Kick-off memo: under-rack lifting and turning vehicle

Regional health-supply stores are moving to racks that are brought to the picker. They buy by framework tender and repair with their own technicians. We will offer a low, driverless battery vehicle that drives under a rack, lifts it, carries it and turns it. Plan for 500 a year.

**Load and movement**
- Payload 400 kg, its centre up to 100 mm off the vehicle's axis and 500 mm above the lifting surface.
- Lift 60 mm; turn the rack endlessly against the body. A quarter turn of a loaded 1 m square rack takes 2 s at most.
- At least 1.2 m/s loaded. Ramps of 5%, held with the power off; floor joints of 5 mm; uneven concrete.

**Room and mass**
- Racks leave 250 mm of height and 600 mm between their legs. Aisle crossings allow turning on the spot in a 900 mm circle.
- At most 120 kg, the limit of the stores' service hoists.

**Site**
- Printed codes lie on the floor and under the middle of each rack.
- 48 V, for an 8-hour shift with a quarter of the time on the move. Existing docks offer a plug of 33 x 13 mm with 4 mm corners, centred 113 mm above the floor.
- Dry and dusty; nobody will grease anything.
- Main aisles are closed to people. Docks and hand-over points are not. ISO 3691-4 applies, with a stop button at each end.

**Life and upkeep**
- 600,000 lifts in ten years.
- A wheel drive, the battery or the electronics must be changeable with hand tools and without taking out the lift.

**Cost**
- Works cost of 9,000 euros at most, bought parts included.

Processes and suppliers are open.

# The design

**What the load asks**

Vehicle and payload weigh about 500 kg. A 5% ramp pulls with 500 x 9.81 x 0.05 = 245 N. Rolling resistance, taken as 2.5%, adds about 125 N, and speeding up at 0.3 m/s2 another 150 N. The lift raises payload, deck and turntable, about 425 kg or 4.2 kN. The hard cases are a load 100 mm off the axis during a stop or a climb, and a hollow floor that takes the weight off a drive wheel.

**Keeping the drive wheels on the floor**

1. *Two driven wheels at mid-length.* Steered drive units would each need a steering bearing and a second motor. Two fixed wheels turn the body on the spot without them, inside its own 796 mm circle.

2. *A hinged chassis instead of sprung wheels.* About 2.4 kN should rest on the drive wheels when laden. Springs set for that would push the empty 98 kg vehicle (0.96 kN) off its casters. So the rear frame stands on both wheels and one caster, and the front frame hinges on it above the axle, 3.5 degrees each way. That gives about 16 mm up or down at the front casters.

3. *Payload makes the grip.* The lift base pivots on the rear frame 118 mm behind the axle and hangs from the front frame by two links, with their feet 150 mm ahead. The wheels get 0.56 x 0.61 + 0.44 x 0.38 = about half of a centred load. A steady climb then needs a grip of 370 / 2450 = 0.15. The links lean forward, so that a stop leaves the rear caster loaded.

4. *Front casters on a rocking beam.* It swings 2.5 degrees, or 14 mm from caster to caster, so a twisted floor does not unload a wheel. Its pivot stands 50 mm right of the middle, against the rear caster, which stands 110 mm left. The front casters are staggered by 10 mm and meet a joint one after the other.

**Lifting 60 mm inside 224 mm**

5. *One crank instead of four screws.* The lift has 111 mm between its beams' underside and the lowered deck. A screw with 60 mm of stroke, a 45 mm nut and 25 mm of bearings needs 130 mm, and four must be kept in step. Here four 57 mm arms on two cross shafts lift the deck through rollers. Two tie links join the shafts, and one rod drives them.

6. *Torque.* The crank works hardest near half stroke, where the rod's 3.9 kN on 32.5 mm ask for 127 N m. A 1.91 N m servo through 100:1 at 90% gives 172 N m. The crank's dead centres lie under 1 mm beyond each end of the stroke, so a control fault cannot drive the lift into a stop.

7. *Guidance.* Four 20 mm posts run in plain bushes 25 mm long. With 0.1 mm of play the deck can tilt by 0.1 / 25 = 4 mrad.

**Turning without a slip ring**

8. A crossed-roller ring with outside teeth carries the plate. The upward camera sits still in its bore, so no cable turns endlessly. Pinion and reducer give 7 x 25 = 175:1, hence 103 degrees/s and about 190 N m. A loaded 1 m rack, 100 mm off centre, has about 71 kg m2, so the drive can make a quarter turn in about 1.6 s.

9. Deck, neck and top plate are aluminium. In steel they would add about 20 kg to an estimated 104, past the hoists' 120.

**Drives, stops and people**

10. Each 140 mm wheel needs (245 + 125 + 150) / 2 x 0.07 = 18 N m. A 600 W servo through an 11:1 hub reducer gives 19 N m rated and 57 peak, and 2.0 m/s at 3000 rpm. The two 1.3 N m brakes hold 2 x 1.3 x 11 / 0.07 = 409 N.

11. All four servos share the 60 mm flange. The two servos on the axle leave 98 mm between their tails for the floor camera.

12. The front lidar is an obstacle sensor without a safety rating. Stop buttons, bumper strips and a monitored speed limit are the rated guards. Near people the limit is 0.04 m/s: 0.15 s of reaction and the braking make 7 mm, and the bumper gives 9 mm. That covers an empty vehicle: a 1 m rack stands out (1000 - 796) / 2 = 102 mm past the bumpers. Near people, safety-rated scanners that see past the rack must release its travel, turning and lowering; their room and price have to be worked out.

**Power and cables**

13. A 48 V, 16 Ah lithium iron phosphate battery stands between the front casters. The charging funnel guides a plug that is up to 18 mm off sideways or 15 mm off in height.

14. Cables cross the frame hinge in slack bows, between two posts on each side. The deck's three cables lie in clipped loops of 7.5 diameters' radius. A steel fence keeps the rising cables off the moving hood.

**Making, at 500 a year**

- Frames: laser-cut S355 and S235 with tenons in slots, so that they locate themselves for welding. Pivot bores are finished after welding. No casting patterns are needed.
- Lift: side plates, arms and links are laser-cut and reamed; the shafts are turned. Roller lugs are hardened and ground.
- Pivot pins: 42CrMo4, turned, hardened and ground, in dry composite bushes, because nobody will grease them.
- Covers and hood: vacuum-formed ABS, because injection tools of that size, spread over 500 a year, would eat into the 9,000 euros. The rear panel has recesses in front and bosses behind, so it is injection-moulded.
- Wheels: turned aluminium hubs with polyurethane moulded on.
- Bought: servos, reducers, slewing ring, casters, bushes, cam followers, battery, drivers, computer, safety controller, sensors and cameras.

**Assembly and service**

1. Weld and finish the frames; press in bushes; fit the wheel drives from below; pin the frames together with shims.
2. Fit arches, wheels and casters.
3. Build the lift on its left side plate: beams, linkage, right plate, guides, deck, turn drive, ring and lift drive.
4. Lower the lift in and push in its four pins.
5. Fit electrics, rear panel, tray, belly plate, battery and scanner.
6. Fit skirts, front cover, hood, neck and plate. Slide on the rear cover last.

For service, the rear cover slides off with the plate on. With the plate off too, the tray lifts out after four screws. With covers, skirts, wheel and arch off, a wheel drive drops out through the belly opening. The front cover lifts off the battery with the lift raised.

**Check against the brief**

- Payload 400 kg: drives and lift met by calculation. With the load at the edge of its envelope, a ramped stop leaves an estimated 45 N on the rear caster, and uphill starts are held to 0.1 m/s2. To be tested. Steady stops with such a load: missed. The 45 N are 1% of the laden weight, too little against pitching: laden stops must be softened until the caster stays firmly down, even in a power cut, when the brakes bite with 409 N and must still hold the ramp. That has to be worked out and lengthens them.
- Lift 60 mm, endless turning: met, the lift as stroke. A rack that leaves 250 mm rises 60 - (250 - 224) = 34 mm off the floor: is that enough for the buyer? Quarter turn: met with a centred load, about 1.6 s; missed by estimate at the edge of the envelope, where the grip is still to be tested. The full torque asks 190 / 0.492 = 386 N of each wheel, and the lighter one then carries only an estimated 290 N. A grip of 0.6 allows 0.6 x 290 x 0.492 = 86 N m, or 2 x √(1.57 x 71 / 86) = 2.3 s. Will the buyer accept that for such racks?
- Height: met, 224 of 250 mm. Width: met, 540 of 600 mm over the skirt screws. Turning circle: met, 796 of 900 mm.
- Mass: met, 98 kg specified. The parts add up to an estimated 104 kg, also under 120.
- Speed: met on the level, 2.0 m/s available. Laden and downhill: open. The limit of 1.5 there counts on a stop of 2.5 m within the lidar's 3 m, and the softer stop may lower it. A 1 m rack reaches 0.17 m ahead of the lidar, so to keep 1.2 m/s, that stop must still slow the vehicle by 1.2² / (2 x (3 - 0.17 - 0.15 x 1.2)) = 0.27 m/s2.
- Ramp: holding met by the brakes, 409 N against 245. With the load at the edge, the lighter wheel takes a third of that, which asks an estimated grip of 82 / 215 = 0.4. Climbing with the load at the edge needs an estimated grip of 0.6 at the lighter wheel: to be tested, and with no margin over the 0.6 assumed for turning. How to put more load on that wheel has to be worked out.
- Uneven concrete and joints of 5 mm: to be tested; climbing a joint from a standstill is unproven.
- 48 V: met. Eight hours: to be tested. 768 Wh allow 96 W on average, and the estimate is 75 W. Driving laden at 1 m/s without a pause would empty the battery in about 3 h.
- Dock plug: met, 34 x 14 mm inside the socket, at 113 mm. Codes: one camera each way, 57 mm above the floor and 52 to 78 mm below the rack; whether they read there is to be tested.
- No greasing: met at the chassis and lift pivots, by dry bushes; to be tested at the turning gear and the cam followers, whose first grease must last ten years. Dust: to be tested on all of these and on the cameras.
- 600,000 lifts: to be tested. The rear caster rib's weld may see 145 MPa with an off-centre load on a ramp. Were every lift so, it could crack too early: a fillet weld of class 80 bears 80 x (2 / 0.6)^(1/3) = 120 MPa for that life. The rib must be thicker, or the real mix of loads be shown to spare it.
- ISO 3691-4: missed until a carried rack is guarded, then to be tested. Stop buttons at both ends: met, but a 1 m rack overhangs them by about 150 mm. How they are reached then has to be worked out. The price of the unrated lidar is the crawl near people.
- Service without taking out the lift: met, though a wheel drive needs covers and skirts off first.
- Works cost: not costed; the parts, scanners included, must be priced before release. One lift motor, common servo frames, laser-cut frames and formed covers serve it.

The model that follows has neither the scanners nor the softer stop yet. Both hold up its release, as does the caster rib's weld, and so does the quarter turn at the edge of the envelope, until it takes 2 s or the buyer accepts more.

design.py (build123d, millimetres) builds the pieces and their assembly, and ends with product, the parts list, where each made piece names the folder of its shop programs. Part 1 of 4:

FILE: design.py
"""Under-rack lifting and rotating AGV for 400 kg: two driven wheels, a chassis that floats in two stages, front casters on a rocker
a crank lift of 60 mm and an endless turntable. The rear, with screen and charging socket, is at +x."""

import math
from functools import cache

from build123d import *


SIDES = (-1, 1)  # left, right
PITCH = {2.2: 0.99, 3: 0.5, 3.5: 1.575, 4: 0.7, 5: 0.8, 6: 1, 8: 1.25, 10: 1.5}
CLEAR = {3: 3.4, 4: 4.5, 5: 5.5, 6: 6.6, 8: 9}  # ISO 273 medium
CAP_HEAD = {3: 5.5, 4: 7, 5: 8.5, 6: 10, 8: 13}  # ISO 4762
KEY = {3: 2.5, 4: 3, 5: 4, 6: 5, 8: 6}
SUNK_HEAD = 2.24  # ISO 10642 head over thread
LEAD = 0.5  # lead-in of bores and shaft ends
RUN = 0.04  # play of a journal in its bush


def polar(r, angle, about=(0, 0)):
    return about[0] + r * math.cos(math.radians(angle)), about[1] + r * math.sin(math.radians(angle))


def ring_of(d, count, start=0, about=(0, 0)):
    return [polar(d / 2, start + 360 * k / count, about) for k in range(count)]


def corners(w, h, about=(0, 0)):
    return [(about[0] + a * w / 2, about[1] + b * h / 2) for b in SIDES for a in SIDES]


# ---------------------------------------------------------------- body outline
HEIGHT = 224
CLEARANCE = 25
END_R, HALF_W = 382, 269
FACET, FACET_ANGLE, CORNER_R = 355, 60, 50  # the cut corners: distance from the centre, direction, blend
WALL = 3
COVER_Z, BAND_Z, CREASE_Z, DECK_Z, SHOULDER_R, SIDE_LEAN = 63, 85, 156, 160, 6, 3.2
# The upright band is formed with a degree of draft and drawn flat by the side screws
SKIN = [(0, COVER_Z), (0, BAND_Z), (4, CREASE_Z), (13, 191), (18, 194), (100, 200)]  # inset and height
HUMP_SKIN = [(4.1, 150), (4.3, 157), *SKIN[3:]]
HUMP_X, HUMP_ANGLE, HUMP_NOSE = -75, 40, -266  # leaves the scanner 240 degrees
SEAM_REAR, SEAM_FRONT = 2, -4.5
SEAL_X, SEAL_Z, SEAL_FOOT, SEAL_LIP = (-12, 13), 176, 1.5, 1  # the strip behind the seam: from and to x, its lower end, thicknesses
ARCH_R, ARCH_IN, ARCH_FACE, ARCH_T = 94, 73, 265, 2.5
ARCH_CUT_REAR, ARCH_CUT_FRONT = 95, 98  # the front frame swings
ARCH_SCREWS = (61, (32, 62, 118, 148))  # radius and angles
SIDE_SCREWS_X, SKIRT_SCREW_Z, COVER_SCREW_Z = (139, 164), 52, {1: 70, -1: 76}
SKIRT_IN, SKIRT_T, SKIRT_TOP, SKIRT_FLAT = 1, 2, 62.5, 3
SKIRT_SLOT = (227, 246, 50.5, 54.5)  # from x on the side to y on the facet; bottom, top
BUMPER_R, BUMPER_W, BUMPER_FACET, BUMPER_END = 398, 261, 366, 258  # its ends run out into the skirt
BUMPER_ROWS = [(4, 29), (0, 33), (0, 46), (4, 50)]
BUMPER_HOLLOW, BUMPER_PLUG, BUMPER_RIB = [(5.2, 32), (3, 34.2), (3, 44.8), (5.2, 47)], 14, 2.5  # the room inside, the solid ends, the rib on the strip
EDGE_T, EDGE_H, EDGE_Z, EDGE_END, EDGE_SLEEVE = 2.5, 10, 39.5, 275, 6  # switching strip in the bumper and the sleeve of its lead
HOOD_X, HOOD_L, HOOD_W, HOOD_R, HOOD_Z, HOOD_TOP, HOOD_T = -16, 332, 332, 30, 131, 198, 3  # raised, it still reaches into the covers
HOOD_GAP, HOOD_DRAFT, HOOD_OPENING, HOOD_FACET = 5, 3, 248, 223  # the front corners are cut along the hump
HOOD_POSTS, HOOD_SPOT = corners(176, 252), (10, 0.4)  # the screws' spot faces: diameter and depth
DECK_SCREWS = [(-345, s * 109) for s in SIDES]
POST_SPOTS, POST_D = [(-260, s * 244) for s in SIDES], 10
SCANNER_X, SCANNER_W, SCANNER_HOLES = -335, 60, 44

# ---------------------------------------------------------------- rear panel and controls; seats are x, y, z and direction
PANEL_EDGE = [(234, COVER_Z - 10), (223, 158), (203, 188.5)]
PANEL_SEAM, PANEL_DRAFT = 0.5, 0.6
RELIEFS = [(116, 374, 422), (88, 377.5, 455)]  # flatter faces beside the socket: from z, x at the middle, radius
SOCKET_Z, FUNNEL_W, FUNNEL_H, FUNNEL_X, THROAT_W, THROAT_H, THROAT_X = 113, 78, 52, 384, 39, 19, 362
SOCKET_BOSS = [(55, 70), (44, 145)]
SOCKET_SCREWS = 58
SCREEN_SEAT, SCREEN_W, SCREEN_H = (352, -102, 148, -14), 95, 60
BEZEL = (-100, 124, 186)  # y, width, top
BUTTON_SEAT, BUTTON_PITCH, BUTTON_RECESS = (354, 103.5, 136, 15), 26.5, (109, 135, 112, 34.5)
STOP_SEAT, SOUNDER_OFFSET, STOP_RECESS = (333, 134, 172.5, 17), -30, (116.5, 182.5, 93, 52)
EYE_SEAT, EYE_W, EYE_H = (369.8, 78.5, 101, 10), 44, 23
BARREL, BARREL_HOLE = 16, 16.25  # IEC 60947-5-1 panel hole
LIGHT_ANGLE, LIGHT_W, LIGHT_Z, LIGHT_T = 30.2, 20, (90, 175), 2.5
LIGHT_SLOT, LIGHT_POSTS_Z, LIGHT_BOARD_X, LIGHT_BOARD = (190.7, 133, 11.5, 74), (101, 149), 365, (68, 16)
BRACKET_T, SOCKET_WEB_X, SIDE_WEB_X = 4, 345, 312
TONGUE_W, TONGUE_L, TONGUE_AT = 16, 56, 21  # the tray's tongue props the panel beside the stop button
PANEL_BOSSES = [(SOCKET_WEB_X, s * 22, 160) for s in SIDES] + [(SIDE_WEB_X, s * 192, 76) for s in SIDES]
SOCKET_FEET, SIDE_FOOT_X = [(322, s * 30) for s in SIDES], 295
POCKET_ANGLE, POCKET_W, POCKET_H, POCKET_Z, POCKET_FLOOR, POCKET_RIM = 208.5, 92, 44, 125, 366, 6

# ---------------------------------------------------------------- plate and turntable
PLATE_L, PLATE_W, PLATE_END_R, PLATE_FACET, PLATE_T, PAD_T = 710, 500, 425, 329.5, 8, 4
PLATE_TOP = HEIGHT - PAD_T
PLATE_Z = PLATE_TOP - PLATE_T
OPENING_D, CAP_D = 125, 19
PLATE_SCREWS, EYE_HOLES = ring_of(225, 8), corners(375, 300)
WINDOW_X, WINDOW_L, WINDOW_W, WINDOW_R, WINDOW_LAP, WINDOW_T = 267, 62, 86, 3.5, 4, 3
NECK_D, NECK_BORE = 242, 208
RING_Z, RING_H, RING_BORE, RING_RACE, RING_D, RING_LIFT = 160, 22, 136, 184, 244, 3
RING_TOP = RING_Z + RING_LIFT + RING_H
RING_SCREWS = ring_of(152, 8, 30)
MODULE, RING_TEETH, PINION_TEETH, BACKLASH = 2, 140, 20, 0.16
TEETH_Z, TEETH_H, PINION_Z, PINION_H, PINION_BORE, PINION_ANGLE = 170, 14, 168, 18, 16, 147.5
PINION_KEYWAY = (5, 2.3)  # DIN 6885, 5 x 5: width and depth
PINION_AT = polar(MODULE * (RING_TEETH + PINION_TEETH) / 2, PINION_ANGLE)
TURN_RATIO, TURN_PILOT, TURN_BOLTS, TURN_DROP, TURN_REACH = 25, 40, ring_of(52, 4, 45), 78, 50
HOME_AT = polar(131, 210)
WELL_Z, WELL_T, WELL_RIM, WELL_LIP, WELL_ROOM, WELL_SCREWS = 172, 3, 178, 2.5, 108, ring_of(120, 4, 45)
WELL_PILOT, WELL_RELIEF = 9, 0.4  # only its foot fits the ring's bore
CAMERA_RING, CAMERA_SCREWS, CAMERA_W, CAMERA_H = 48, corners(40, 40), 50, 32
CAMERA_LEAD = 24  # the fixed lead leaves at the side, so far behind the face

# ---------------------------------------------------------------- wheels
AXLE_Z, WHEEL_D, WHEEL_W, WHEEL_FACE, HUB_D, HUB_DISC = 70, 140, 40, 266, 112, 8
WHEEL_SCREWS, PULLER_HOLES = ring_of(90, 12), ring_of(38, 2)
TREAD, HUB_KEY, HUB_KEYS = 8, 4, ring_of(118, 12, 15)  # the tread wraps a rib of the hub and flows into holes in it
DRUM_D, WHEEL_RATIO = 100, 11
SERVO_W, SERVO_PILOT, SERVO_BOLTS, SERVO_SHAFT, SERVO_FLANGE = 60, 50, ring_of(70, 4, 45), 14, 8  # standard 60 mm servo flange
SERVO_L, TURN_SERVO_L = 160, 145  # with brake and encoder
REDUCER_BOLTS, REDUCER_FOOT, REDUCER_EAR, SKIM = corners(112, 32), (130, 48), 5, 0.5  # the foot bears on a skimmed seat
REAR_CASTER = (288, -110)
FRONT_CASTERS = [(-268, -162), (-278, 162)]  # staggered, so that they climb a step one after the other
CASTER_D, CASTER_W, CASTER_TRAIL, CASTER_H = 60, 54, 15, 84
CASTER_BOLTS, CASTER_ROOM, CASTER_BRACKET_L, CASTER_BRACKET_T = corners(52, 52), 108, 76, 5

# ---------------------------------------------------------------- floating chassis; points on side plates are x, z
PAN_T, PAN_HALF_W, PAN_REAR_X, PAN_FRONT_X, PAN_NOTCH_X = 5, 252, 44, -51, 100
PAN_TOP = CLEARANCE + PAN_T
TAB_W, TAB_TOP, TAB_BEND = 51, 86, 7.5
PLATE_10 = 10  # cheeks, side plates and float links
DRIVE_CHEEK_Y, FRONT_CHEEK_Y, FLOAT_LINK_Y, SIDE_PLATE_Y = 209, 196, 183, 170  # inner faces
HINGE, FLOAT = (0, 130), 3.5  # 30 mm of travel at the front casters
BUFFER_AT, BUFFER_D, BUFFER_STUD = (-55, 130), 20, 10
RIB_T, AXLE_RIB_X, CASTER_RIB_X, RIB_H, RIB_HORN = 5, 63, 254, 29, (184, 199, 60)  # cross ribs of the rear frame
TENON_L, TENON_H, TENON_PLAY = 14, 4, 0.2  # each welded piece stands in slots of its pan
DRIVE_TENONS, FRONT_TENONS, RIB_TENONS, BRACKET_TENONS = (115, 245), (-172, -76), (-100, 100), (-28, 28)
CASTER_RIB_TENONS = {1: (0, 180), -1: (-191,)}
CASTER_HORN_TIP, CASTER_HORN_R = 6, 30  # width of the tip and radius of the blend of the caster rib's horn
BELLY_X, BELLY_GAP, BELLY_SCREWS_X = -42, 1, (-35, 36)  # front edge of the hatch under the wheel servos, its seam and screws
LACING_REAR, LACING_FRONT, LACING_L = (72, 131), (-95, 143), 35  # posts that the cables are tied to
# The rear pivot lies near the axle, so that the wheels get most of its load. The links lean forward, so that a stop leaves the rear caster loaded.
REAR_PIVOT, LINK_FOOT, FLOAT_LINK_L, FLOAT_LINK_ANGLE = (118, 110), (-150, 62), 60, 100
LINK_TOP = polar(FLOAT_LINK_L, FLOAT_LINK_ANGLE, LINK_FOOT)
PIN_D, PIN_SEAT, PIN_FLANGE, PIN_FLANGE_T, PIN_JOURNAL, PIN_BOLTS = 20, 25, 46, 4, 12, ring_of(36, 3, 60)
PIN_FIT, SHIM_T = 0.02, 1  # shims of 0.3 to 2 under the flanges take up the welded width; the nominal one is drawn
BUSH_D, BUSH_WALL, BUSH_PRESS, END_PLAY = 23, 1.5, 0.04, 0.2  # composite bush 20 x 23 for an H7 bore
PIN_SHORT = SHIM_T + FRONT_CHEEK_Y - FLOAT_LINK_Y - BUSH_WALL - END_PLAY
PIN_LONG = SHIM_T + DRIVE_CHEEK_Y - SIDE_PLATE_Y - BUSH_WALL - END_PLAY
DRIVE_CHEEK = [(BELLY_X, PAN_TOP), (290, PAN_TOP), (290, 82), (207, 82), (165, 138), (60, 138), (25, 153), (-72, 153), (-72, 50), (BELLY_X, 38)]
FRONT_RIB_X, FRONT_RIB_TOP = -216, 86  # its front face
FRONT_CHEEK = [(-60, PAN_TOP), (-60, 92), (-45, 107), (24, 107), (24, 153), (-172, 153), (FRONT_RIB_X, 102), (FRONT_RIB_X, PAN_TOP)]

# ---------------------------------------------------------------- rocker; points are y, z
# The pivot stands right of the middle: its load then balances that of the one rear caster, which stands left of it.
ROCKER_X, ROCKER_AT, ROCK = -229, (50, 54), 2.5  # the beam's front face, its pivot, and its swing: 14 mm from caster to caster
ROCKER_STOP, ROCKER_BOLTS = (-70, 66), 30  # the second is the turn of the pin's flange
ROCKER_END, ROCKER_H = 200, 108
ROCKER_KEEL = [(-ROCKER_END, 58), (-135, 58), (-105, 40), (36, 32), (64, 32), (ROCKER_END, 52)]  # clears the pan and the left caster as it swings
ROCKER_BRACKET_W, ROCKER_TONGUE = 72, (44, 7)  # the tongue's width and length
ROCKER_TOP = CASTER_H + PLATE_10
BOSS_D, BOSS_SPIGOT, BOSS_L = 32, 30, 32
ROCKER_SEAT = FRONT_RIB_X - ROCKER_X - BUSH_WALL - END_PLAY
ROCKER_GROOVE = (19, BOSS_L + 2 * BUSH_WALL + END_PLAY, 1.3)  # DIN 471, 20 x 1.2: diameter, start, width
ROCKER_JOURNAL = 39

# ---------------------------------------------------------------- lift
STROKE = 60
SHAFTS, SHAFT_D, SHAFT_SEAT, SHAFT_FLAT = [(-183, 88), (58, 88)], 30, 26, 11  # the flat's distance from the axis
ARM_L, ARM_T, ARM_Y, ARM_REST, ARM_EDGE, ARM_HUB = 57, 12, 132, -15, 13, 20
TIE_LEVER, ROD_LEVER = (32, 74), (59, 65)  # radius, angle from the arm
ARM_PIN_D, ARM_BUSH_D, LINK_T, LINK_GAP, LINK_EYE = 15, 17, 8, 3, 26
ROD_PIN_SEAT, ROD_PIN_COLLAR = 6, 24
LINK_Y = ARM_Y + ARM_T + LINK_GAP
ARM_PIN_END = LINK_GAP + LINK_T + 3
CRANK_AT, CRANK_R, CRANK_D, CRANK_PILOT, ROD_L, LIFT_RATIO = (200, 86), 32.5, 90, 20, 146, 100
CRANK_BOLTS, CRANK_SINK = ring_of(50, 8)[1:], (11, 6.5)
MOUNT_W, MOUNT_Y, MOUNT_FLOOR, MOUNT_ROOM, MOUNT_PILOT, MOUNT_BOLTS, LIFT_REDUCER_L = 94, 118, 10, 94, 80, corners(78, 78), 112
MOUNT_POST, MOUNT_SPIGOT = 25, 4  # the posts' width, and the length of the spigots on two of them
MOUNT_SEAT, MOUNT_SEAT_DEPTH, MOUNT_PLAY = 14, 5, 0.05  # the spigots' reamed seats in the side plate
ROLLER_D, LUG_T, LUG_W, LUG_Y, LUG_JAW, LUG_SCREWS, LUG_PLAY, LUG_LEAD = 22, 12, 50, 118.5, 7, 28, 0.1, 1.5
LUG_AT, SLOT_END, LUG_THREAD = 53, 5.5, 15  # the lug's middle from its shaft, the centre of the track's closed end from that, and its threads' depth
BEAMS_X, BEAM_W, BEAM_Z, BEAM_T, BEAM_SCREWS, BEAM_THREAD = (-72, 96), 45, 37, 15, 12, 18
BEAM_DOWELS, DOWEL_D, DOWEL_L, DOWEL_DEPTH = 32, 6, 20, 12  # two at each end clock the beam, and with it the guides
DOWEL_SEAT = DOWEL_D + 0.02  # they are pressed into the beams and slip into the side plates
GUIDE_Y, GUIDE_D, GUIDE_BUSH_L, GUIDE_PLAY = 85, 20, 25, 0.1  # the short plain bushes let the deck tilt by 4 mrad
HOUSING_D, HOUSING_STEM, HOUSING_FOOT, HOUSING_FLARE, HOUSING_PILOT, HOUSING_BOLTS = 45, 34, 16, 4, 24, ring_of(36, 4, 45)
GUIDE_Z, GUIDE_SEAT, GUIDE_THREAD, HOUSING_SPIGOT, HOUSING_GAP = 56, 5, 21, 3, 2
GUARD_X, GUARD_W, GUARD_TOP, GUARD_T, GUARD_SCREWS = 77, 112, 109, 2.5, [(106, s * 20) for s in SIDES]
CLIP_T, CLIP_REACH = 1.2, 8  # nylon P-clips: their band, and from the cable to the screw
DECK_CLIPS, GUARD_CLIPS = [(10, -133.5, -20, 0), (4, -62, 0, 90)], [(10, 48, 36, 90), (4, 48, -38, -90)]  # size, x, y and the screw's direction
FENCE_X, FENCE_Z, FENCE_SCREWS = HOOD_X + HOOD_L / 2 + HOOD_GAP, (140, 186), [(142, 108), (142, 126)]  # its front face, lower and upper edge
FENCE_LEG, FENCE_TIES, FENCE_TIE_Z = (134, 101), (-50, 10, 70, 130), (156, 175)  # the legs' front and lower edge; slots for ties
LIFT_DECK_T, LIFT_DECK_INSET, LIFT_DECK_HOLE = 12, 8, 100  # follows the hood's outline and closes it from below
LIFT_DECK_Z = RING_Z - LIFT_DECK_T
SIDE_PLATE = [(-202, 108), (-202, 72), (-168, BEAM_Z), (-40, BEAM_Z), (-40, 108), (0, 108), (35, 105), (35, 66), (72, 66), (72, BEAM_Z)]
SIDE_PLATE_END = {False: [(125, BEAM_Z), (165, 92), (165, 130)], True: [(250, BEAM_Z), (250, 136), (165, 136)]}
SIDE_PLATE_TOP = [(135, 136), (-20, 136)]
CHAMFERS = {BUSH_D: BUSH_WALL, ARM_BUSH_D: 1}  # ISO 3547: a flanged bush's seat clears the bend of its flange

ARM_TOP = math.degrees(math.asin(math.sin(math.radians(ARM_REST)) + STROKE / ARM_L))
ROLLERS = [polar(ARM_L, ARM_REST, at) for at in SHAFTS]
TIE_PINS = [polar(TIE_LEVER[0], TIE_LEVER[1] + ARM_REST, at) for at in SHAFTS]
ROD_PIN = polar(ROD_LEVER[0], ROD_LEVER[1] + ARM_REST, SHAFTS[1])
ROD_SPAN = math.dist(ROD_PIN, CRANK_AT)
CRANK_REST = math.degrees(math.atan2(ROD_PIN[1] - CRANK_AT[1], ROD_PIN[0] - CRANK_AT[0]) - math.acos((ROD_SPAN**2 + CRANK_R**2 - ROD_L**2) / (2 * ROD_SPAN * CRANK_R)))
CRANK_PIN = polar(CRANK_R, CRANK_REST, CRANK_AT)
ROD_ANGLE = math.degrees(math.atan2(ROD_PIN[1] - CRANK_PIN[1], ROD_PIN[0] - CRANK_PIN[0]))
LUGS_X = [x + LUG_AT for x, _ in SHAFTS]
LIMIT_SENSORS = [polar(TIE_LEVER[0], TIE_LEVER[1] + angle, SHAFTS[1]) for angle in (ARM_REST, ARM_TOP)]  # each faces the rear tie pin
GUIDES = [(x, s * GUIDE_Y) for x in BEAMS_X for s in SIDES]

# ---------------------------------------------------------------- electrics
BATTERY_X, BATTERY_L, BATTERY_W, BATTERY_H, BATTERY_HEAD = -299, 124, 216, 105, (60, 170, 18)  # the head holds the manager
STRAP_T, STRAP_W, STRAP_TOP, STRAP_HALF, STRAP_SCREW_Y, BATTERY_PAD_T = 3, 26, 142, 122, 134, 6  # the foam is squeezed by a third
STRAP_TOE_R, STRAP_CLIPS = 10, [(4, -324, s * 106, 180) for s in SIDES]  # the toes clear the casters; the clips hold the scanner's cables
FLOOR_CAMERA_Z, FLOOR_WINDOW, FLOOR_CAMERA_FEET = 60, 56, [(0, s * 41) for s in SIDES]
TRAY_X, TRAY_L, TRAY_T, TRAY_TOP, TRAY_SCREWS = 238, 100, 4, 149, [(199, 72), (277, 72)]  # its screws lie above the skirt
TRAY_WAY = (56, 124, 10)  # cable notch in each leg, open below: width, top, corner
DRIVERS, DRIVER_SIZE = [(243, 75), (243, 168)], (84, 72, 28)
WIRELESS_AT, WIRELESS_SIZE = (250, -5), (70, 44, 20)
BOARD_AT, BOARD_SIZE, BOARD_T, BOARD_RISE = (240, -86), (88, 100), 1.6, 8
BOARD_HOLES = corners(BOARD_SIZE[0] - 9, BOARD_SIZE[1] - 9)
BOARD_PLUGS = {  # on the board
    **{name: (38, 11 * k - 33) for k, name in enumerate(("left light", "dock", "service", "brake release", "sounder", "charge coil", "right light"))},
    **{name: (-38, 14 * k - 21) for k, name in enumerate(("battery", "lift up", "lift down", "turn home"))},
    **{name: (16 * k - 24, 44) for k, name in enumerate(("drivers", "relay", "computer", "right range"))}, "supply": (-16, -42), "left range": (16, -44)}
CONVERTER_AT, CONVERTER_SIZE = (245, -178), (74, 50, 26)
COMPUTER_AT, COMPUTER_SIZE = (285, 20), (38, 110, 72)  # its sockets lie behind the tray
RELAY_AT, RELAY_SIZE = (311, 128), (32, 80, 72)  # behind the tray
CONTACTORS, CONTACTOR_SIZE = [(277, 112), (277, 165)], (32, 32, 44)  # main, charge
FUSE_AT, FUSE_SIZE = (-160, 228), (64, 22, 22)
MINUS_AT, MINUS_SIZE, MINUS_STUDS = (206, 240), (64, 18, 14), [(12 * k, 0) for k in range(-2, 3)]
SPEAKER_AT, SPEAKER_SIZE = (-160, -230), (56, 24, 50)
CABLE_BEND, CABLE_FLEX = 3.3, 7.5  # radius over diameter, where it lies still and where it moves
EAR, EAR_T = 10, 4


def ears(size, at=(0, 0), along_x=False):
    """The two screw holes of a boxed unit."""
    reach = (size[0] if along_x else size[1]) / 2 + EAR / 2
    return [(at[0] + s * reach, at[1]) if along_x else (at[0], at[1] + s * reach) for s in SIDES]


TRAY_UNIT_SCREWS = [*(p for at in DRIVERS for p in ears(DRIVER_SIZE, at)), *ears(WIRELESS_SIZE, WIRELESS_AT), *ears(CONVERTER_SIZE, CONVERTER_AT)]
REAR_UNIT_SCREWS = [*ears(COMPUTER_SIZE, COMPUTER_AT), *ears(RELAY_SIZE, RELAY_AT), *(p for at in CONTACTORS for p in ears(CONTACTOR_SIZE, at)), *ears(MINUS_SIZE, MINUS_AT, True)]
FRONT_UNIT_SCREWS = [*ears(FUSE_SIZE, FUSE_AT, True), *ears(SPEAKER_SIZE, SPEAKER_AT, True)]
BOARD_SPOTS = [(BOARD_AT[0] + x, BOARD_AT[1] + y) for x, y in BOARD_HOLES]
SIDE_FEET = [(SIDE_FOOT_X, y) for _, y, _ in PANEL_BOSSES[2:]]

# ================================================================ features that many pieces share
UP, DOWN = (Align.CENTER, Align.CENTER, Align.MIN), (Align.CENTER, Align.CENTER, Align.MAX)
CUT, KEEP = Mode.SUBTRACT, Mode.INTERSECT


def level(z, s=1):
    return Plane((0, 0, z), x_dir=(1, 0, 0), z_dir=(0, 0, s))


def seat(x, y, z, angle):
    """An upright face that looks toward angle, with its y up."""
    return Plane((x, y, z), x_dir=(*polar(1, angle + 90), 0), z_dir=(*polar(1, angle), 0))


def rod(d, z0, z1, points=((0, 0),), mode=Mode.ADD, on=Plane.XY):
    with Locations(on.offset(min(z0, z1))), Locations(*points):
        Cylinder(d / 2, abs(z1 - z0), align=UP, mode=mode)


def block(w, h, z0, z1, at=(0, 0), r=0, mode=Mode.ADD, on=Plane.XY):
    extrude(on.offset(min(z0, z1)) * oblong(w, h, r, at), abs(z1 - z0), mode=mode)


def holes(on, points, d, depth, lead=0):
    """Holes into the face on; lead: a chamfer or countersink at the mouth."""
    rod(d, -depth, 0, points, CUT, on)
    if lead:
        with Locations(on), Locations(*points):
            Cone(d / 2, d / 2 + lead, lead, align=DOWN, mode=CUT)


def sunk_holes(on, points, d, depth):
    holes(on, points, CLEAR[d], depth, (SUNK_HEAD * d - CLEAR[d]) / 2)


def tapped_holes(on, points, d, depth):
    """Blind threads, drilled three pitches deeper."""
    holes(on, points, d, depth)
    holes(on, points, round(d - PITCH[d], 1), depth + 3 * PITCH[d])


def seats(points, d, t):
    """H7 bores through a plate of thickness t, with a lead-in on both faces."""
    lead = CHAMFERS.get(d, LEAD)
    holes(level(t), points, d, t, lead)
    holes(level(0, -1), [(x, -y) for x, y in points], d, lead, lead)


def turned(*profile, mode=Mode.ADD):
    """Revolves radius and height points about z."""
    revolve(Plane.XZ * outline(profile), Axis.Z, mode=mode)


def oblong(w, h, r=0, at=(0, 0)):
    with BuildSketch() as sketch, Locations(at):
        RectangleRounded(w, h, r) if r else Rectangle(w, h)
    return sketch.sketch


def outline(points, radii=0):
    """A polygon with one radius for all corners, or one for each."""
    points = list(points)
    radii = list(radii) if isinstance(radii, (list, tuple)) else [radii] * len(points)
    if sum(a[0] * b[1] - a[1] * b[0] for a, b in zip(points, points[1:] + points[:1])) < 0:
        points, radii = points[::-1], radii[::-1]
    with BuildSketch() as sketch:
        Polygon(*points, align=None)
        for point, r in zip(points, radii):
            if r:
                fillet(sketch.vertices().sort_by_distance((*point, 0))[0], r)
    return sketch.sketch


def wrapped(circles):
    """The outline of a band round circles of centre and radius, which are listed turning left."""
    pairs = list(zip(circles, circles[1:] + circles[:1]))
    ways = [math.degrees(math.atan2(b[1] - a[1], b[0] - a[0]) - math.acos((r - q) / math.dist(a, b))) for (a, r), (b, q) in pairs]
    with BuildSketch() as sketch:
        with BuildLine():
            for ((a, r), (b, q)), before, way in zip(pairs, ways[-1:] + ways, ways):
                CenterArc(a, r, before, (way - before) % 360)
                Line(polar(r, way, a), polar(q, way, b))
        make_face()
    return sketch.sketch


def mitred(points, by):
    """The open line through points, moved to its right."""
    ways = [Vector(b[1] - a[1], a[0] - b[0]).normalized() for a, b in zip(points, points[1:])]
    moves = [(m + n) * (by / (1 + m.dot(n))) for m, n in zip(ways[:1] + ways, ways + ways[-1:])]
    return [(x + move.X, y + move.Y) for (x, y), move in zip(points, moves)]


def folded(points, t, r=None):
    """The section of sheet that lies to the right of points, with inside radius r, or else t."""
    r = r or t
    left = [(b[0] - a[0]) * (c[1] - b[1]) > (b[1] - a[1]) * (c[0] - b[0]) for a, b, c in zip(points, points[1:], points[2:])]
    near, far = [0, *(r if turn else r + t for turn in left), 0], [0, *(r + t if turn else r for turn in left), 0]
    return outline([*points, *mitred(points, t)[::-1]], near + far[::-1])


def plan(inset, r=END_R, w=HALF_W, facet=FACET, corner=CORNER_R):
    """The body's outline from above: round ends, cut corners, straight sides."""
    with BuildSketch() as sketch:
        Circle(r - inset)
        Rectangle(2 * r, 2 * (w - inset), mode=KEEP)
        add(facets(facet - inset), mode=KEEP)
        fillet(sketch.vertices(), max(corner - inset, 20))
    return sketch.sketch


def facets(distance):
    c, s = polar(1, FACET_ANGLE)
    return outline([(distance / c, 0), (0, distance / s), (-distance / c, 0), (0, -distance / s)])


def hump_plan(inset):
    slope, w = math.tan(math.radians(HUMP_ANGLE)), HALF_W - inset
    shoulder, nose = HUMP_X + inset * math.tan(math.radians(HUMP_ANGLE / 2)), HUMP_NOSE + inset
    half = [(60, w), (shoulder, w), (nose, w - (shoulder - nose) * slope)]
    return outline([*half, *((x, -y) for x, y in half[::-1])], [0, 20, 30, 30, 20, 0])


def lofted(rows, wall=0, shape=plan):
    """The body through rows of inset and height, or the room inside its wall."""
    if wall:
        rows = mitred([(rows[0][0], rows[0][1] - 1), *rows[1:], (rows[-1][0] + 1, rows[-1][1])], wall)[:-1]
    with BuildPart() as body:
        loft([level(z) * shape(inset) for inset, z in rows], ruled=True)
    return body.part


def drafted(shape, x0, x1, at, angle):
    """shape(grown), drawn in y and z, from x0 to x1: true to size at x = at, and opening toward +x by angle."""
    with BuildPart() as body:
        loft([Plane.YZ.offset(x) * shape((x - at) * math.tan(math.radians(angle))) for x in (x0, x1)], ruled=True)
    return body.part


def window(y, z, w, h, r, more=0):
    return lambda g: oblong(w + 2 * (g + more), h + 2 * (g + more), r + g + more, (y, z))


def teeth(count, thinner, start=0):
    """Involute teeth of 20 degrees; the first points toward start."""
    pitch = MODULE * count / 2
    base, root, tip = pitch * math.cos(math.radians(20)), pitch - 1.25 * MODULE, pitch + MODULE
    involute = lambda r: math.tan(a := math.acos(min(base / r, 1))) - a
    half = lambda r: math.degrees((math.pi * MODULE / 2 - thinner) / (2 * pitch) + involute(pitch) - involute(r))
    foot, round_off = max(base, root), 0.3 * MODULE
    with BuildSketch() as sketch:
        with BuildLine() as line:
            for s in SIDES:
                ThreePointArc(*(polar(r, s * half(r)) for r in (foot, (foot + tip) / 2, tip)))
                if base > root:
                    Line(polar(foot, s * half(foot)), polar(root + round_off, s * half(foot)))
            Line(polar(tip, -half(tip)), polar(tip, half(tip)))
            if base > root:
                ThreePointArc(polar(root + round_off, half(foot)), polar(root, 180 / count), polar(root + round_off, 360 / count - half(foot)))
            else:
                Line(polar(root, half(root)), polar(root, 360 / count - half(root)))
        add(Face(Wire([edge.rotate(Axis.Z, start + 360 * k / count) for k in range(count) for edge in line.edges()])))
    face = sketch.face()
    return face if face.normal_at().Z > 0 else -face


# ================================================================ covers
def shouldered(rows, wall, shape=plan):
    """The lofted body, with both edges of its shoulder rounded."""
    with BuildPart() as body:
        add(lofted(rows, wall, shape))
        rings = body.edges().filter_by(lambda edge: edge.bounding_box().size.Z < 0.01).group_by(Axis.Z, tol_digits=2)
        fillet(rings[-3] + rings[-2], SHOULDER_R - wall)
    return body.part


@cache
def rear_skin(wall=0):
    return shouldered(SKIN, wall)


@cache
def front_skin(wall=0):
    """A low deck under the scanner's plane, and a hump over the lift."""
    with BuildPart() as body:
        extrude(level(BAND_Z) * plan(wall), COVER_Z - BAND_Z - wall)
        extrude(level(BAND_Z) * plan(wall), DECK_Z - BAND_Z - wall, taper=SIDE_LEAN)
        fillet(body.edges().group_by(Axis.Z)[-1], SHOULDER_R - wall)
        add(shouldered(HUMP_SKIN, wall, hump_plan))
    return body.part


def hood_plan(inset=0):
    w, front, rear = HOOD_W / 2 - inset, HOOD_X - HOOD_L / 2 + inset, HOOD_X + HOOD_L / 2 - inset
    (c, s), facet = polar(1, 90 + HUMP_ANGLE), HOOD_FACET - inset
    half = [(rear, w), ((facet - s * w) / c, w), (front, (facet - c * front) / s)]
    return outline([*half, *((x, -y) for x, y in half[::-1])], HOOD_R - inset)


def lift_opening():
    return hood_plan(-HOOD_GAP)


def panel_outline(grown=0):
    half = [(y, z) for y, z in PANEL_EDGE]
    return outline(mitred([*half, *((-y, z) for y, z in half[::-1])], grown), [0, 30 + grown, 12 + grown, 12 + grown, 30 + grown, 0])


def pocket_opening():
    """The front stop button's opening, seen along x."""
    return oblong(POCKET_W * abs(polar(1, POCKET_ANGLE)[0]), POCKET_H, 8.5, (polar(END_R - 5, POCKET_ANGLE)[1], POCKET_Z))


def side_face(s, y=HALF_W):
    """The upright face at s * y, looking outward: a point x, z lies at x, -s * z on it."""
    return Plane((0, s * y, 0), x_dir=(1, 0, 0), z_dir=(0, s, 0))


def trim_cover(end, seam, arch):
    """What both covers share: the seam, the wheel arches, the lift's opening and the side screws."""
    block(2 * END_R, 3 * HALF_W, 0, HEIGHT, (seam + end * END_R, 0), mode=KEEP)
    rod(2 * arch, -END_R, END_R, [(0, AXLE_Z)], CUT, Plane.XZ)
    extrude(level(DECK_Z + 10) * lift_opening(), HEIGHT, mode=CUT)
    for s in SIDES:
        sunk_holes(side_face(s), [(end * x, -s * COVER_SCREW_Z[end]) for x in SIDE_SCREWS_X], 4, 2 * WALL)


@cache
def make_rear_cover():
    with BuildPart() as cover:
        add(rear_skin())
        add(rear_skin(WALL), mode=CUT)
        trim_cover(1, SEAM_REAR, ARCH_CUT_REAR)
        extrude(Plane.YZ.offset(250) * panel_outline(), END_R, mode=CUT)
    return cover.part


@cache
def make_front_cover():
    with BuildPart() as cover:
        add(front_skin())
        add(front_skin(WALL), mode=CUT)
        trim_cover(-1, SEAM_FRONT, ARCH_CUT_FRONT)
        block(SCANNER_W + 3, SCANNER_W + 3, DECK_Z - 2 * WALL, HEIGHT, (SCANNER_X, 0), 5, CUT)
        extrude(Plane.YZ.offset(-END_R) * pocket_opening(), 100, mode=CUT)
        holes(level(DECK_Z), DECK_SCREWS + POST_SPOTS, CLEAR[4], WALL + 1)
    return cover.part


def end_wall(wall=0, lean=True):
    """The round end of the body as a solid of revolution, or what lies wall inside it."""
    (s0, z0), (s1, z1) = SKIN[2:4]
    rows = [(0, COVER_Z - 30), *SKIN[1:3], (2 * s1 - s0, 2 * z1 - z0) if lean else (2 * s0, 2 * z0 - SKIN[1][1])]
    side = [(END_R - inset, z) for inset, z in mitred(rows, wall)]
    with BuildPart() as body:
        revolve(Plane.XZ.rotated((0, 0, -50)) * outline([(200, side[0][1]), *side, (200, side[-1][1])]), Axis.Z, 100)
    return body.part


def recess(place, shape, wall, depth=30):
    """A pocket along x with a flat floor on place, grown by wall."""
    with BuildPart() as pocket:
        add(drafted(window(*shape, wall), place[0] - depth, place[0] + 45, place[0] + 5, 1.5))
        split(bisect_by=seat(*place).offset(-wall))
    return pocket.part


def eye_seat(s):
    x, y, z, angle = EYE_SEAT
    return x, s * y, z, s * angle


def control_seats():
    """Where the 16 mm barrels pass the panel: four buttons, sounder, stop button, two range sensors."""
    row = [Location(seat(*BUTTON_SEAT)) * Pos((k - 1.5) * BUTTON_PITCH, 0) for k in range(4)]
    return [*row, Location(seat(*STOP_SEAT)) * Pos(SOUNDER_OFFSET, 0), Location(seat(*STOP_SEAT)), *(Location(seat(*eye_seat(s))) for s in SIDES)]


@cache
def panel_face(wall=0):
    """All that lies behind the panel's face, or behind its back."""
    (y0, z0), (y1, z1) = SOCKET_BOSS
    boss = lambda g: outline(mitred([(y0, z0), (y1, z1), (-y1, z1), (-y0, z0)], g - wall), [0, 12 + g - wall, 12 + g - wall, 0])
    with BuildPart() as reliefs:
        for (z, x, r), top in zip(RELIEFS, (HEIGHT, RELIEFS[0][0] + 5)):
            with BuildPart(mode=Mode.PRIVATE) as relief:
                add(drafted(window(0, (z + top) / 2, 360, top - z, 5, wall), 320, 395, x, 2))
                rod(2 * (r - wall), 0, 2 * HEIGHT, [(x - r, 0)], CUT)
            add(relief.part)
        add(drafted(boss, 364, 388, END_R - 2, -25), mode=CUT)
    with BuildPart() as body:
        add(end_wall(wall))
        add(drafted(window(BEZEL[0], BEZEL[2] - 25, BEZEL[1], 50, 6, -wall), 310, 376, 355, -2))
        add(reliefs.part, mode=CUT)
        add(recess(BUTTON_SEAT, (*BUTTON_RECESS, 4), wall), mode=CUT)
        add(recess(STOP_SEAT, (*STOP_RECESS, 8), wall), mode=CUT)
        for s in SIDES:
            add(recess(eye_seat(s), (s * EYE_SEAT[1], EYE_SEAT[2], EYE_W + 2, EYE_H + 2, EYE_H / 2), wall, 12), mode=CUT)
        if wall:
            add(recess((SCREEN_SEAT[0] + wall / math.cos(math.radians(SCREEN_SEAT[3])), *SCREEN_SEAT[1:]), (*SCREEN_SEAT[1:3], SCREEN_W, SCREEN_H, 2), wall), mode=CUT)
    return body.part


@cache
def panel_front():
    """The panel's outline and windows, filled from behind."""
    with BuildPart() as body:
        add(panel_face())
        add(drafted(lambda g: panel_outline(g - PANEL_SEAM), 280, 390, 300, -PANEL_DRAFT), mode=KEEP)
        split(bisect_by=level(COVER_Z))
        add(drafted(window(*SCREEN_SEAT[1:3], SCREEN_W, SCREEN_H, 2), 325, 390, SCREEN_SEAT[0] + 5, 1.5), mode=CUT)
        add(drafted(window(0, SOCKET_Z, FUNNEL_W + 4, FUNNEL_H + 2, 5), 365, 390, 376, 1.5), mode=CUT)
        for s in SIDES:
            add(drafted(window(s * LIGHT_SLOT[0], *LIGHT_SLOT[1:], 3), 305, 345, 325, 1.5), mode=CUT)
    return body.part


def screw_boss(x0, x1, y, z, d, pilot, floor=2):
    """A cored boss along x for a thread-forming screw, open at x0."""
    with BuildPart() as boss, Locations(Plane.YZ.offset(x0)), Locations((y, z)):
        Cone(d / 2, d / 2 + (x1 - x0) / 60, x1 - x0, align=UP)
        Cone(pilot / 2, pilot / 2 - (x1 - x0 - floor) / 110, x1 - x0 - floor, align=UP, mode=CUT)
    return boss.part


def panel_bosses():
    return [screw_boss(x, end, y, z, 7, 2.9) for (x, y, z), end in zip(PANEL_BOSSES, (372, 372, 327.5, 327.5))]


@cache
def moulded_panel():
    with BuildPart() as panel:
        add(panel_front())
        add(panel_face(WALL), mode=CUT)
        add(panel_bosses())
    return panel.part


@cache
def make_rear_panel():
    with BuildPart() as panel:
        add(moulded_panel())
        for place in control_seats():
            rod(BARREL_HOLE, -WALL - 0.5, 0.5, mode=CUT, on=Plane(place))
    return panel.part


@cache
def pocket_face(wall=0):
    with BuildPart() as body:
        add(end_wall(WALL + wall, lean=False))
        add(drafted(window(0, POCKET_Z, POCKET_W, POCKET_H, 8, wall), POCKET_FLOOR - wall, END_R + 5, END_R - 6, 8), mode=CUT)
    return body.part


@cache
def pocket_front():
    with BuildPart() as body:
        add(pocket_face())
        add(drafted(window(0, POCKET_Z, POCKET_W, POCKET_H, 8, POCKET_RIM), 350, END_R, 373, -1), mode=KEEP)
        add(drafted(lambda g: Pos(0, POCKET_Z) * disc(BARREL_HOLE + 2 * g), 355, 370, POCKET_FLOOR - WALL, 1), mode=CUT)
    return body.part


def disc(d):
    with BuildSketch() as sketch:
        Circle(d / 2)
    return sketch.sketch


@cache
def make_stop_pocket():
    with BuildPart() as pocket:
        add(pocket_front())
        add(pocket_face(WALL), mode=CUT)
    return pocket.part


@cache
def lens_front():
    z0, z1 = LIGHT_Z
    with BuildPart() as body:
        add(end_wall(-LIGHT_T))
        add(drafted(window(0, (z0 + z1) / 2, LIGHT_W, z1 - z0, 2.5), 368, 388, 380, -2), mode=KEEP)
        with BuildPart(mode=CUT):
            add(drafted(window(0, (z0 + z1) / 2, 1.8, z1 - z0 + 6, 0.6), 372, 388, 381, 1))
            add(end_wall(0.6 - LIGHT_T), mode=CUT)
    return body.part


def lens_posts():
    return [screw_boss(LIGHT_BOARD_X, end, 0, z, 4.6, 1.85) for z, end in zip(LIGHT_POSTS_Z, (382, 379.3))]


@cache
def make_light_lens():
    with BuildPart() as lens:
        add(lens_front())
        add(end_wall(), mode=CUT)
        add(lens_posts())
    return lens.part


def funnel_mouth(wall=0):
    """The lead-in and throat that guide the charger's plug, or their back."""
    rim, slant = 3.5, 1.3 * wall
    rows = [(SOCKET_WEB_X + 10, THROAT_W - 0.3, THROAT_H - 0.3, wall), (THROAT_X - wall / 3, THROAT_W, THROAT_H, wall), (FUNNEL_X, FUNNEL_W - 2 * rim, FUNNEL_H - 2 * rim, slant)]
    with BuildPart() as mouth:
        loft([Plane.YZ.offset(x) * oblong(w + 2 * g, h + 2 * g, 1 + g, (0, SOCKET_Z)) for x, w, h, g in rows], ruled=True)
    return mouth.part

def funnel_skirt(wall=0):
    return drafted(window(0, SOCKET_Z, FUNNEL_W, FUNNEL_H, 4, -wall), FUNNEL_X - 10, FUNNEL_X - 1.3 * wall, FUNNEL_X, 1 if not wall else -1)


@cache
def make_funnel():
    with BuildPart() as funnel:
        add(funnel_skirt())
        add(funnel_skirt(2), mode=CUT)
        add(funnel_mouth(2))
        for s in SIDES:
            add(screw_boss(SOCKET_WEB_X, 379, s * SOCKET_SCREWS / 2, SOCKET_Z, 7, 2.9, 8.5))
        add(funnel_mouth(), mode=CUT)
    return funnel.part


def skirt_section(inset):
    """Half of the skirt's line from above. A short straight parts the rolled end from the corner."""
    r, corner, facet, w = END_R - inset, CORNER_R - inset, FACET - inset, HALF_W - inset
    base = END_R - CORNER_R
    angle = FACET_ANGLE - math.degrees(math.atan2(SKIRT_FLAT, base) + math.acos((FACET - CORNER_R) / math.hypot(base, SKIRT_FLAT)))
    first = polar(SKIRT_FLAT, angle + 90, polar(base, angle))
    c, s = polar(1, FACET_ANGLE)
    second = ((facet - corner - s * (w - corner)) / c, w - corner)
    with BuildLine() as line:
        CenterArc((0, 0), r, -angle, 2 * angle)
        with BuildLine() as half:
            Line(polar(r, angle), polar(corner, angle, first))
            CenterArc(first, corner, angle, FACET_ANGLE - angle)
            Line(polar(corner, FACET_ANGLE, first), polar(corner, FACET_ANGLE, second))
            CenterArc(second, corner, FACET_ANGLE, 90 - FACET_ANGLE)
            Line(polar(corner, 90, second), (60, w))
        mirror(half.line, Plane.XZ)
        Line((60, w), (60, -w))
    return Face(Wire(line.edges()))


@cache
def make_skirt():
    x, y, z0, z1 = SKIRT_SLOT
    with BuildPart() as skirt:
        extrude(level(CLEARANCE) * skirt_section(SKIRT_IN), SKIRT_TOP - CLEARANCE, dir=(0, 0, 1))
        extrude(level(CLEARANCE) * skirt_section(SKIRT_IN + SKIRT_T), SKIRT_TOP, dir=(0, 0, 1), mode=CUT)
        rod(2 * ARCH_CUT_FRONT, -END_R, END_R, [(0, AXLE_Z)], CUT, Plane.XZ)
        for s in SIDES:
            holes(side_face(s), [(at, -s * SKIRT_SCREW_Z) for at in SIDE_SCREWS_X], CLEAR[4], 10)
            c, n = polar(1, FACET_ANGLE)
            end = ((FACET - n * y) / c, y)
            slot = [(x, HALF_W + 5), (x, y - 10), polar(-10, FACET_ANGLE, end), polar(30, FACET_ANGLE, end)]
            extrude(level(z0) * outline([(u, s * v) for u, v in slot]), z1 - z0, mode=CUT)
        block(EDGE_SLEEVE + 4, EDGE_SLEEVE + 1, -10, 0, r=2, mode=CUT, on=seat(END_R, 0, EDGE_Z, 0))  # the contact strip's lead
    return skirt.part


def edge_room(grown=0):
    """The strip lies on the skirt's round end and runs on round both corners."""
    foot = level(EDGE_Z - EDGE_H / 2)
    with BuildPart() as strip:
        extrude(foot * skirt_section(SKIRT_IN - EDGE_T), EDGE_H, dir=(0, 0, 1))
        extrude(foot * skirt_section(SKIRT_IN + grown), EDGE_H, dir=(0, 0, 1), mode=CUT)
        split(bisect_by=Plane.YZ.offset(EDGE_END))
    return strip.part


def bumper_plan(inset):
    return plan(inset, BUMPER_R, BUMPER_W, BUMPER_FACET)


@cache
def bumper_back():
    """All that lies behind the bumper's wall. A rib passes the first touch on to the strip, and then folds."""
    with BuildPart() as back:
        add(lofted(BUMPER_HOLLOW, shape=bumper_plan))
        block(2 * BUMPER_R, 2 * BUMPER_R, EDGE_Z - BUMPER_RIB / 2, EDGE_Z + BUMPER_RIB / 2, mode=CUT)
        split(bisect_by=Plane.YZ.offset(BUMPER_END + BUMPER_PLUG))
        extrude(plan(SKIRT_IN), COVER_Z + 20)
        add(edge_room(2))
    return back.part


@cache
def bumper_front():
    with BuildPart() as front:
        add(lofted(BUMPER_ROWS, shape=bumper_plan))
        split(bisect_by=Plane.YZ.offset(BUMPER_END))
    return front.part


@cache
def make_bumper():
    with BuildPart() as bumper:
        add(bumper_front())
        add(bumper_back(), mode=CUT)
    return bumper.part


ARCH_DEPTH = ARCH_FACE - DRIVE_CHEEK_Y - PLATE_10
ARCH_LIP = ARCH_DEPTH - 10.5  # closes the gap behind the covers
ARCH_SPOTS = [polar(ARCH_SCREWS[0], angle) for angle in ARCH_SCREWS[1]]
ARCH_BACK = [(52, 0), (ARCH_IN + ARCH_T - 0.3, 0), (ARCH_IN + ARCH_T + 0.5, ARCH_DEPTH - ARCH_T), (ARCH_R - ARCH_T, ARCH_DEPTH - ARCH_T), (ARCH_R - ARCH_T + 0.2, ARCH_LIP), (ARCH_R + 5, ARCH_LIP)]


@cache
def make_wheel_arch():
    """A mudguard about z, with y up, that stands on the drive cheek."""
    low = CLEARANCE - AXLE_Z
    with BuildPart() as arch:
        turned(*ARCH_BACK, (ARCH_R + 5, ARCH_LIP + ARCH_T), (ARCH_R + 0.2, ARCH_LIP + ARCH_T), (ARCH_R, ARCH_DEPTH), (ARCH_IN + 0.5, ARCH_DEPTH), (ARCH_IN - 0.3, ARCH_T), (52.1, ARCH_T))
        extrude(Plane.YZ * outline([(low, -1), (low + 0.8, ARCH_DEPTH + 1), (-110, ARCH_DEPTH + 1), (-110, -1)]), 110, both=True, mode=CUT)
        block(36, 26, 0, ARCH_T, (0, ARCH_IN - 15.5), mode=CUT)  # clears the hinge pin
        block(REDUCER_FOOT[0] + 3, REDUCER_FOOT[1] + 2, 0, ARCH_T, mode=CUT)  # clears the reducer's foot
        block(104, 20, 0, ARCH_T, (0, low + PAN_T - 9), mode=CUT)  # clears the belly plate
        block(3, 9, ARCH_LIP, ARCH_LIP + ARCH_T, (0, ARCH_R + 6))  # closes the seam between the covers
        holes(level(ARCH_T), ARCH_SPOTS, CLEAR[4], ARCH_T)
    return arch.part


def hood_body(wall=0):
    slope = math.tan(math.radians(HOOD_DRAFT))
    with BuildPart() as body:
        rows = [(wall + slope * (z - HOOD_Z), z) for z in (HOOD_Z - 4 * wall, HOOD_TOP - wall)]
        loft([level(z) * hood_plan(inset) for inset, z in rows], ruled=True)
        fillet(body.edges().group_by(Axis.Z)[-1], 6 - wall)
    return body.part


@cache
def make_hood():
    """Guards the gears and rises with them."""
    with BuildPart() as hood:
        add(hood_body())
        add(hood_body(HOOD_T), mode=CUT)
        holes(level(HOOD_TOP), [(0, 0)], HOOD_OPENING, 10)
        holes(level(HOOD_TOP), HOOD_POSTS, CLEAR[4], 10)
        holes(level(HOOD_TOP), HOOD_POSTS, *HOOD_SPOT)
    return hood.part


@cache
def make_cover_post():
    length = DECK_Z - WALL - PAN_TOP
    with BuildPart() as post:
        rod(POST_D, 0, length)
        chamfer(post.edges().filter_by(GeomType.CIRCLE), LEAD)
        for face in (level(length), level(0, -1)):
            tapped_holes(face, [(0, 0)], 4, 10)
    return post.part


# ================================================================ plate and turntable
def plate_plan(ledge=0):
    with BuildSketch() as sketch:
        Rectangle(PLATE_L + 2, PLATE_W)
        for s in SIDES:
            with Locations((s * (PLATE_END_R - PLATE_L / 2), 0)):
                Circle(PLATE_END_R, mode=KEEP)
        add(facets(PLATE_FACET), mode=KEEP)
        fillet(sketch.vertices(), CORNER_R)
        Circle(OPENING_D / 2, mode=CUT)
        add(oblong(WINDOW_L - 2 * ledge, WINDOW_W - 2 * ledge, WINDOW_R, (WINDOW_X, 0)), mode=CUT)
    return sketch.sketch


@cache
def make_top_plate():
    with BuildPart() as plate:
        extrude(plate_plan(WINDOW_LAP), PLATE_T)
        block(WINDOW_L, WINDOW_W, PLATE_T - WINDOW_T, PLATE_T, (WINDOW_X, 0), WINDOW_R, CUT)  # round corners
        sunk_holes(level(PLATE_T), PLATE_SCREWS, 8, PLATE_T)
        holes(level(PLATE_T), EYE_HOLES, 8, PLATE_T)  # M8 for lifting eyes
    return plate.part


@cache
def make_pad():
    with BuildPart() as pad:
        extrude(plate_plan(), PAD_T)
        holes(level(PAD_T), PLATE_SCREWS + EYE_HOLES, CAP_D - 0.4, PAD_T)
    return pad.part


@cache
def make_cap():
    with BuildPart() as cap:
        rod(CAP_D, 0, PAD_T)
    return cap.part


@cache
def make_window():
    with BuildPart() as pane:
        block(WINDOW_L - 0.6, WINDOW_W - 0.6, 0, WINDOW_T, r=WINDOW_R)
    return pane.part


@cache
def make_neck():
    r, bore, h = NECK_D / 2, NECK_BORE / 2, PLATE_Z - RING_TOP
    with BuildPart() as neck:
        turned((bore + LEAD, 0), (r, 0), (r, h), (bore, h), (bore, LEAD))
        holes(level(h), PLATE_SCREWS, CLEAR[8], h)
    return neck.part


@cache
def make_well():
    r, floor, rim = RING_BORE / 2 - 0.1, WELL_Z - RING_Z, WELL_RIM - RING_Z
    with BuildPart() as well:
        turned((WELL_ROOM / 2, 0), (r - LEAD, 0), (r, LEAD), (r, WELL_PILOT), (r - WELL_RELIEF, WELL_PILOT), (r - WELL_RELIEF, rim), (r - WELL_LIP, rim), (r - WELL_LIP, floor),
               (CAMERA_RING / 2 + 0.1, floor), (CAMERA_RING / 2 + 0.1, floor - WELL_T), (WELL_ROOM / 2, floor - WELL_T))
        holes(level(floor), WELL_SCREWS, CLEAR[4], floor)
        holes(level(floor), CAMERA_SCREWS, CLEAR[3], WELL_T)
    return well.part


@cache
def make_pinion():
    with BuildPart() as pinion:
        extrude(teeth(PINION_TEETH, BACKLASH / 2), PINION_H)
        seats([(0, 0)], PINION_BORE, PINION_H)
        block(2 * PINION_KEYWAY[1], PINION_KEYWAY[0], 0, PINION_H, (PINION_BORE / 2, 0), mode=CUT)
    return pinion.part


# ================================================================ wheels
HUB_RIM = [(HUB_D / 2, 0), (HUB_D / 2, TREAD), (WHEEL_D / 2 - TREAD, TREAD), (WHEEL_D / 2 - TREAD, WHEEL_W - TREAD), (HUB_D / 2, WHEEL_W - TREAD), (HUB_D / 2, WHEEL_W)]


@cache
def make_wheel_hub():
    bore, depth = DRUM_D / 2, WHEEL_W - HUB_DISC
    with BuildPart() as hub:
        turned((bore + 1, 0), *HUB_RIM, (0, WHEEL_W), (0, depth), (bore, depth), (bore, 1))
        holes(level(WHEEL_W), WHEEL_SCREWS, CLEAR[4], HUB_DISC)
        holes(level(WHEEL_W), WHEEL_SCREWS, 7.5, 4)
        holes(level(WHEEL_W), PULLER_HOLES, 5, HUB_DISC)
        holes(level(WHEEL_W - TREAD), HUB_KEYS, HUB_KEY, HUB_KEY)
    return hub.part


@cache
def make_tyre():
    """Polyurethane of 95 Shore A, moulded onto the blasted and primed rim."""
    with BuildPart() as tyre:
        revolve(Plane.XZ * outline([(WHEEL_D / 2, 0), (WHEEL_D / 2, WHEEL_W), *HUB_RIM[::-1]], [3, 3] + [0] * len(HUB_RIM)), Axis.Z)
        rod(HUB_KEY, WHEEL_W - TREAD - HUB_KEY, WHEEL_W - TREAD, HUB_KEYS)
    return tyre.part


# ================================================================ chassis
def pan(end, edge_x, notch_y, casters):
    """A floor plate with a round room for each caster, and a tab at each side for skirt and cover. The skirt is pushed home on its round end, which takes the knocks."""
    face, x, behind = HALF_W - WALL, end * sum(SIDE_SCREWS_X) / 2, SKIRT_IN + SKIRT_T
    extrude(level(CLEARANCE) * plan(0, END_R - behind, PAN_HALF_W, FACET - behind - 0.5, CORNER_R - behind), PAN_T)
    block(2 * END_R, 2 * END_R, 0, PAN_TOP, (edge_x + end * END_R, 0), mode=KEEP)
    holes(level(PAN_TOP), casters, CASTER_ROOM - 4, PAN_T)
    for s in SIDES:
        block(2 * PAN_NOTCH_X, 100, 0, PAN_TOP, (0, s * (notch_y + 50)), 8, CUT)
        tab = [(s * (PAN_HALF_W - 2), CLEARANCE), (s * face, CLEARANCE), (s * face, TAB_TOP)]
        extrude(Plane.YZ.offset(x) * folded(tab[::-s], PAN_T, TAB_BEND), TAB_W / 2, both=True)
        holes(side_face(s, face), [(end * at, -s * SKIRT_SCREW_Z) for at in SIDE_SCREWS_X], 4, PAN_T)
        holes(side_face(s, face), [(end * at, -s * COVER_SCREW_Z[end]) for at in SIDE_SCREWS_X], 4, PAN_T)


def tenons(along, t, foot=PAN_TOP):
    """Under the edge of an upright plate."""
    for at in along:
        block(TENON_L, TENON_H, 0, t, (at, foot - TENON_H / 2))


def slots(points, w, h):
    for at in points:
        block(w + TENON_PLAY, h + TENON_PLAY, CLEARANCE, PAN_TOP, at, mode=CUT)


BRACKET_SPOTS = [(x, s * (CASTER_ROOM + CASTER_BRACKET_T) / 2) for x in BRACKET_TENONS for s in SIDES]


@cache
def make_rear_pan():
    with BuildPart() as plate:
        pan(1, PAN_REAR_X, DRIVE_CHEEK_Y + PLATE_10, [REAR_CASTER])
        holes(level(PAN_TOP), REAR_UNIT_SCREWS + SOCKET_FEET + SIDE_FEET, 4, PAN_T)
        slots([(x, s * (DRIVE_CHEEK_Y + PLATE_10 / 2)) for x in DRIVE_TENONS for s in SIDES], TENON_L, PLATE_10)
        slots([(AXLE_RIB_X + RIB_T / 2, y) for y in RIB_TENONS] + [(CASTER_RIB_X + RIB_T / 2, y) for s in SIDES for y in CASTER_RIB_TENONS[s]], RIB_T, TENON_L)
        slots(moved(BRACKET_SPOTS, REAR_CASTER), TENON_L, CASTER_BRACKET_T)
    return plate.part


BELLY_SCREWS = [(x, s * (DRIVE_CHEEK_Y + PLATE_10 / 2)) for s in SIDES for x in BELLY_SCREWS_X]


@cache
def make_belly_plate():
    """Comes off from below with the floor camera, and lets the wheel drives out."""
    length = PAN_REAR_X - BELLY_GAP - BELLY_X
    with BuildPart() as plate:
        block(length, 2 * (DRIVE_CHEEK_Y + PLATE_10 + 4), CLEARANCE, PAN_TOP, (BELLY_X + length / 2, 0), 3)
        holes(level(PAN_TOP), [(0, 0)], FLOOR_WINDOW, PAN_T)
        holes(level(PAN_TOP), FLOOR_CAMERA_FEET, 4, PAN_T)
        for s in SIDES:
            block(50, 20, CLEARANCE, PAN_TOP, (0, s * (DRIVE_CHEEK_Y + PLATE_10 + 9)), 2, CUT)  # clears the hub reducer
        sunk_holes(level(CLEARANCE, -1), BELLY_SCREWS, 5, PAN_T)
    return plate.part


@cache
def make_front_pan():
    with BuildPart() as plate:
        pan(-1, PAN_FRONT_X, FRONT_CHEEK_Y + PLATE_10 + 6, FRONT_CASTERS)
        holes(level(PAN_TOP), FRONT_UNIT_SCREWS, 4, PAN_T)
        sunk_holes(level(CLEARANCE, -1), POST_SPOTS, 4, PAN_T)
        holes(level(PAN_TOP), BATTERY_FEET, 13, PAN_T)
        holes(level(PAN_TOP), STRAP_SCREWS, 5, PAN_T)
        slots([(x, s * (FRONT_CHEEK_Y + PLATE_10 / 2)) for x in FRONT_TENONS for s in SIDES], TENON_L, PLATE_10)
        slots([(FRONT_RIB_X + PLATE_10 / 2, y) for y in RIB_TENONS], PLATE_10, TENON_L)
    return plate.part


BATTERY_FEET = corners(BATTERY_L - 50, BATTERY_W - 60, (BATTERY_X, 0))
STRAP_SCREWS = [(SCANNER_X, s * STRAP_SCREW_Y) for s in SIDES]


def moved(points, at):
    return [(at[0] + x, at[1] + y) for x, y in points]


CHEEK_FOOT = Plane.XZ.offset(-PAN_TOP)


DRIVE_SEAT = (REDUCER_FOOT[0] + 30, REDUCER_FOOT[1] + 2, 8)  # length, height, corner
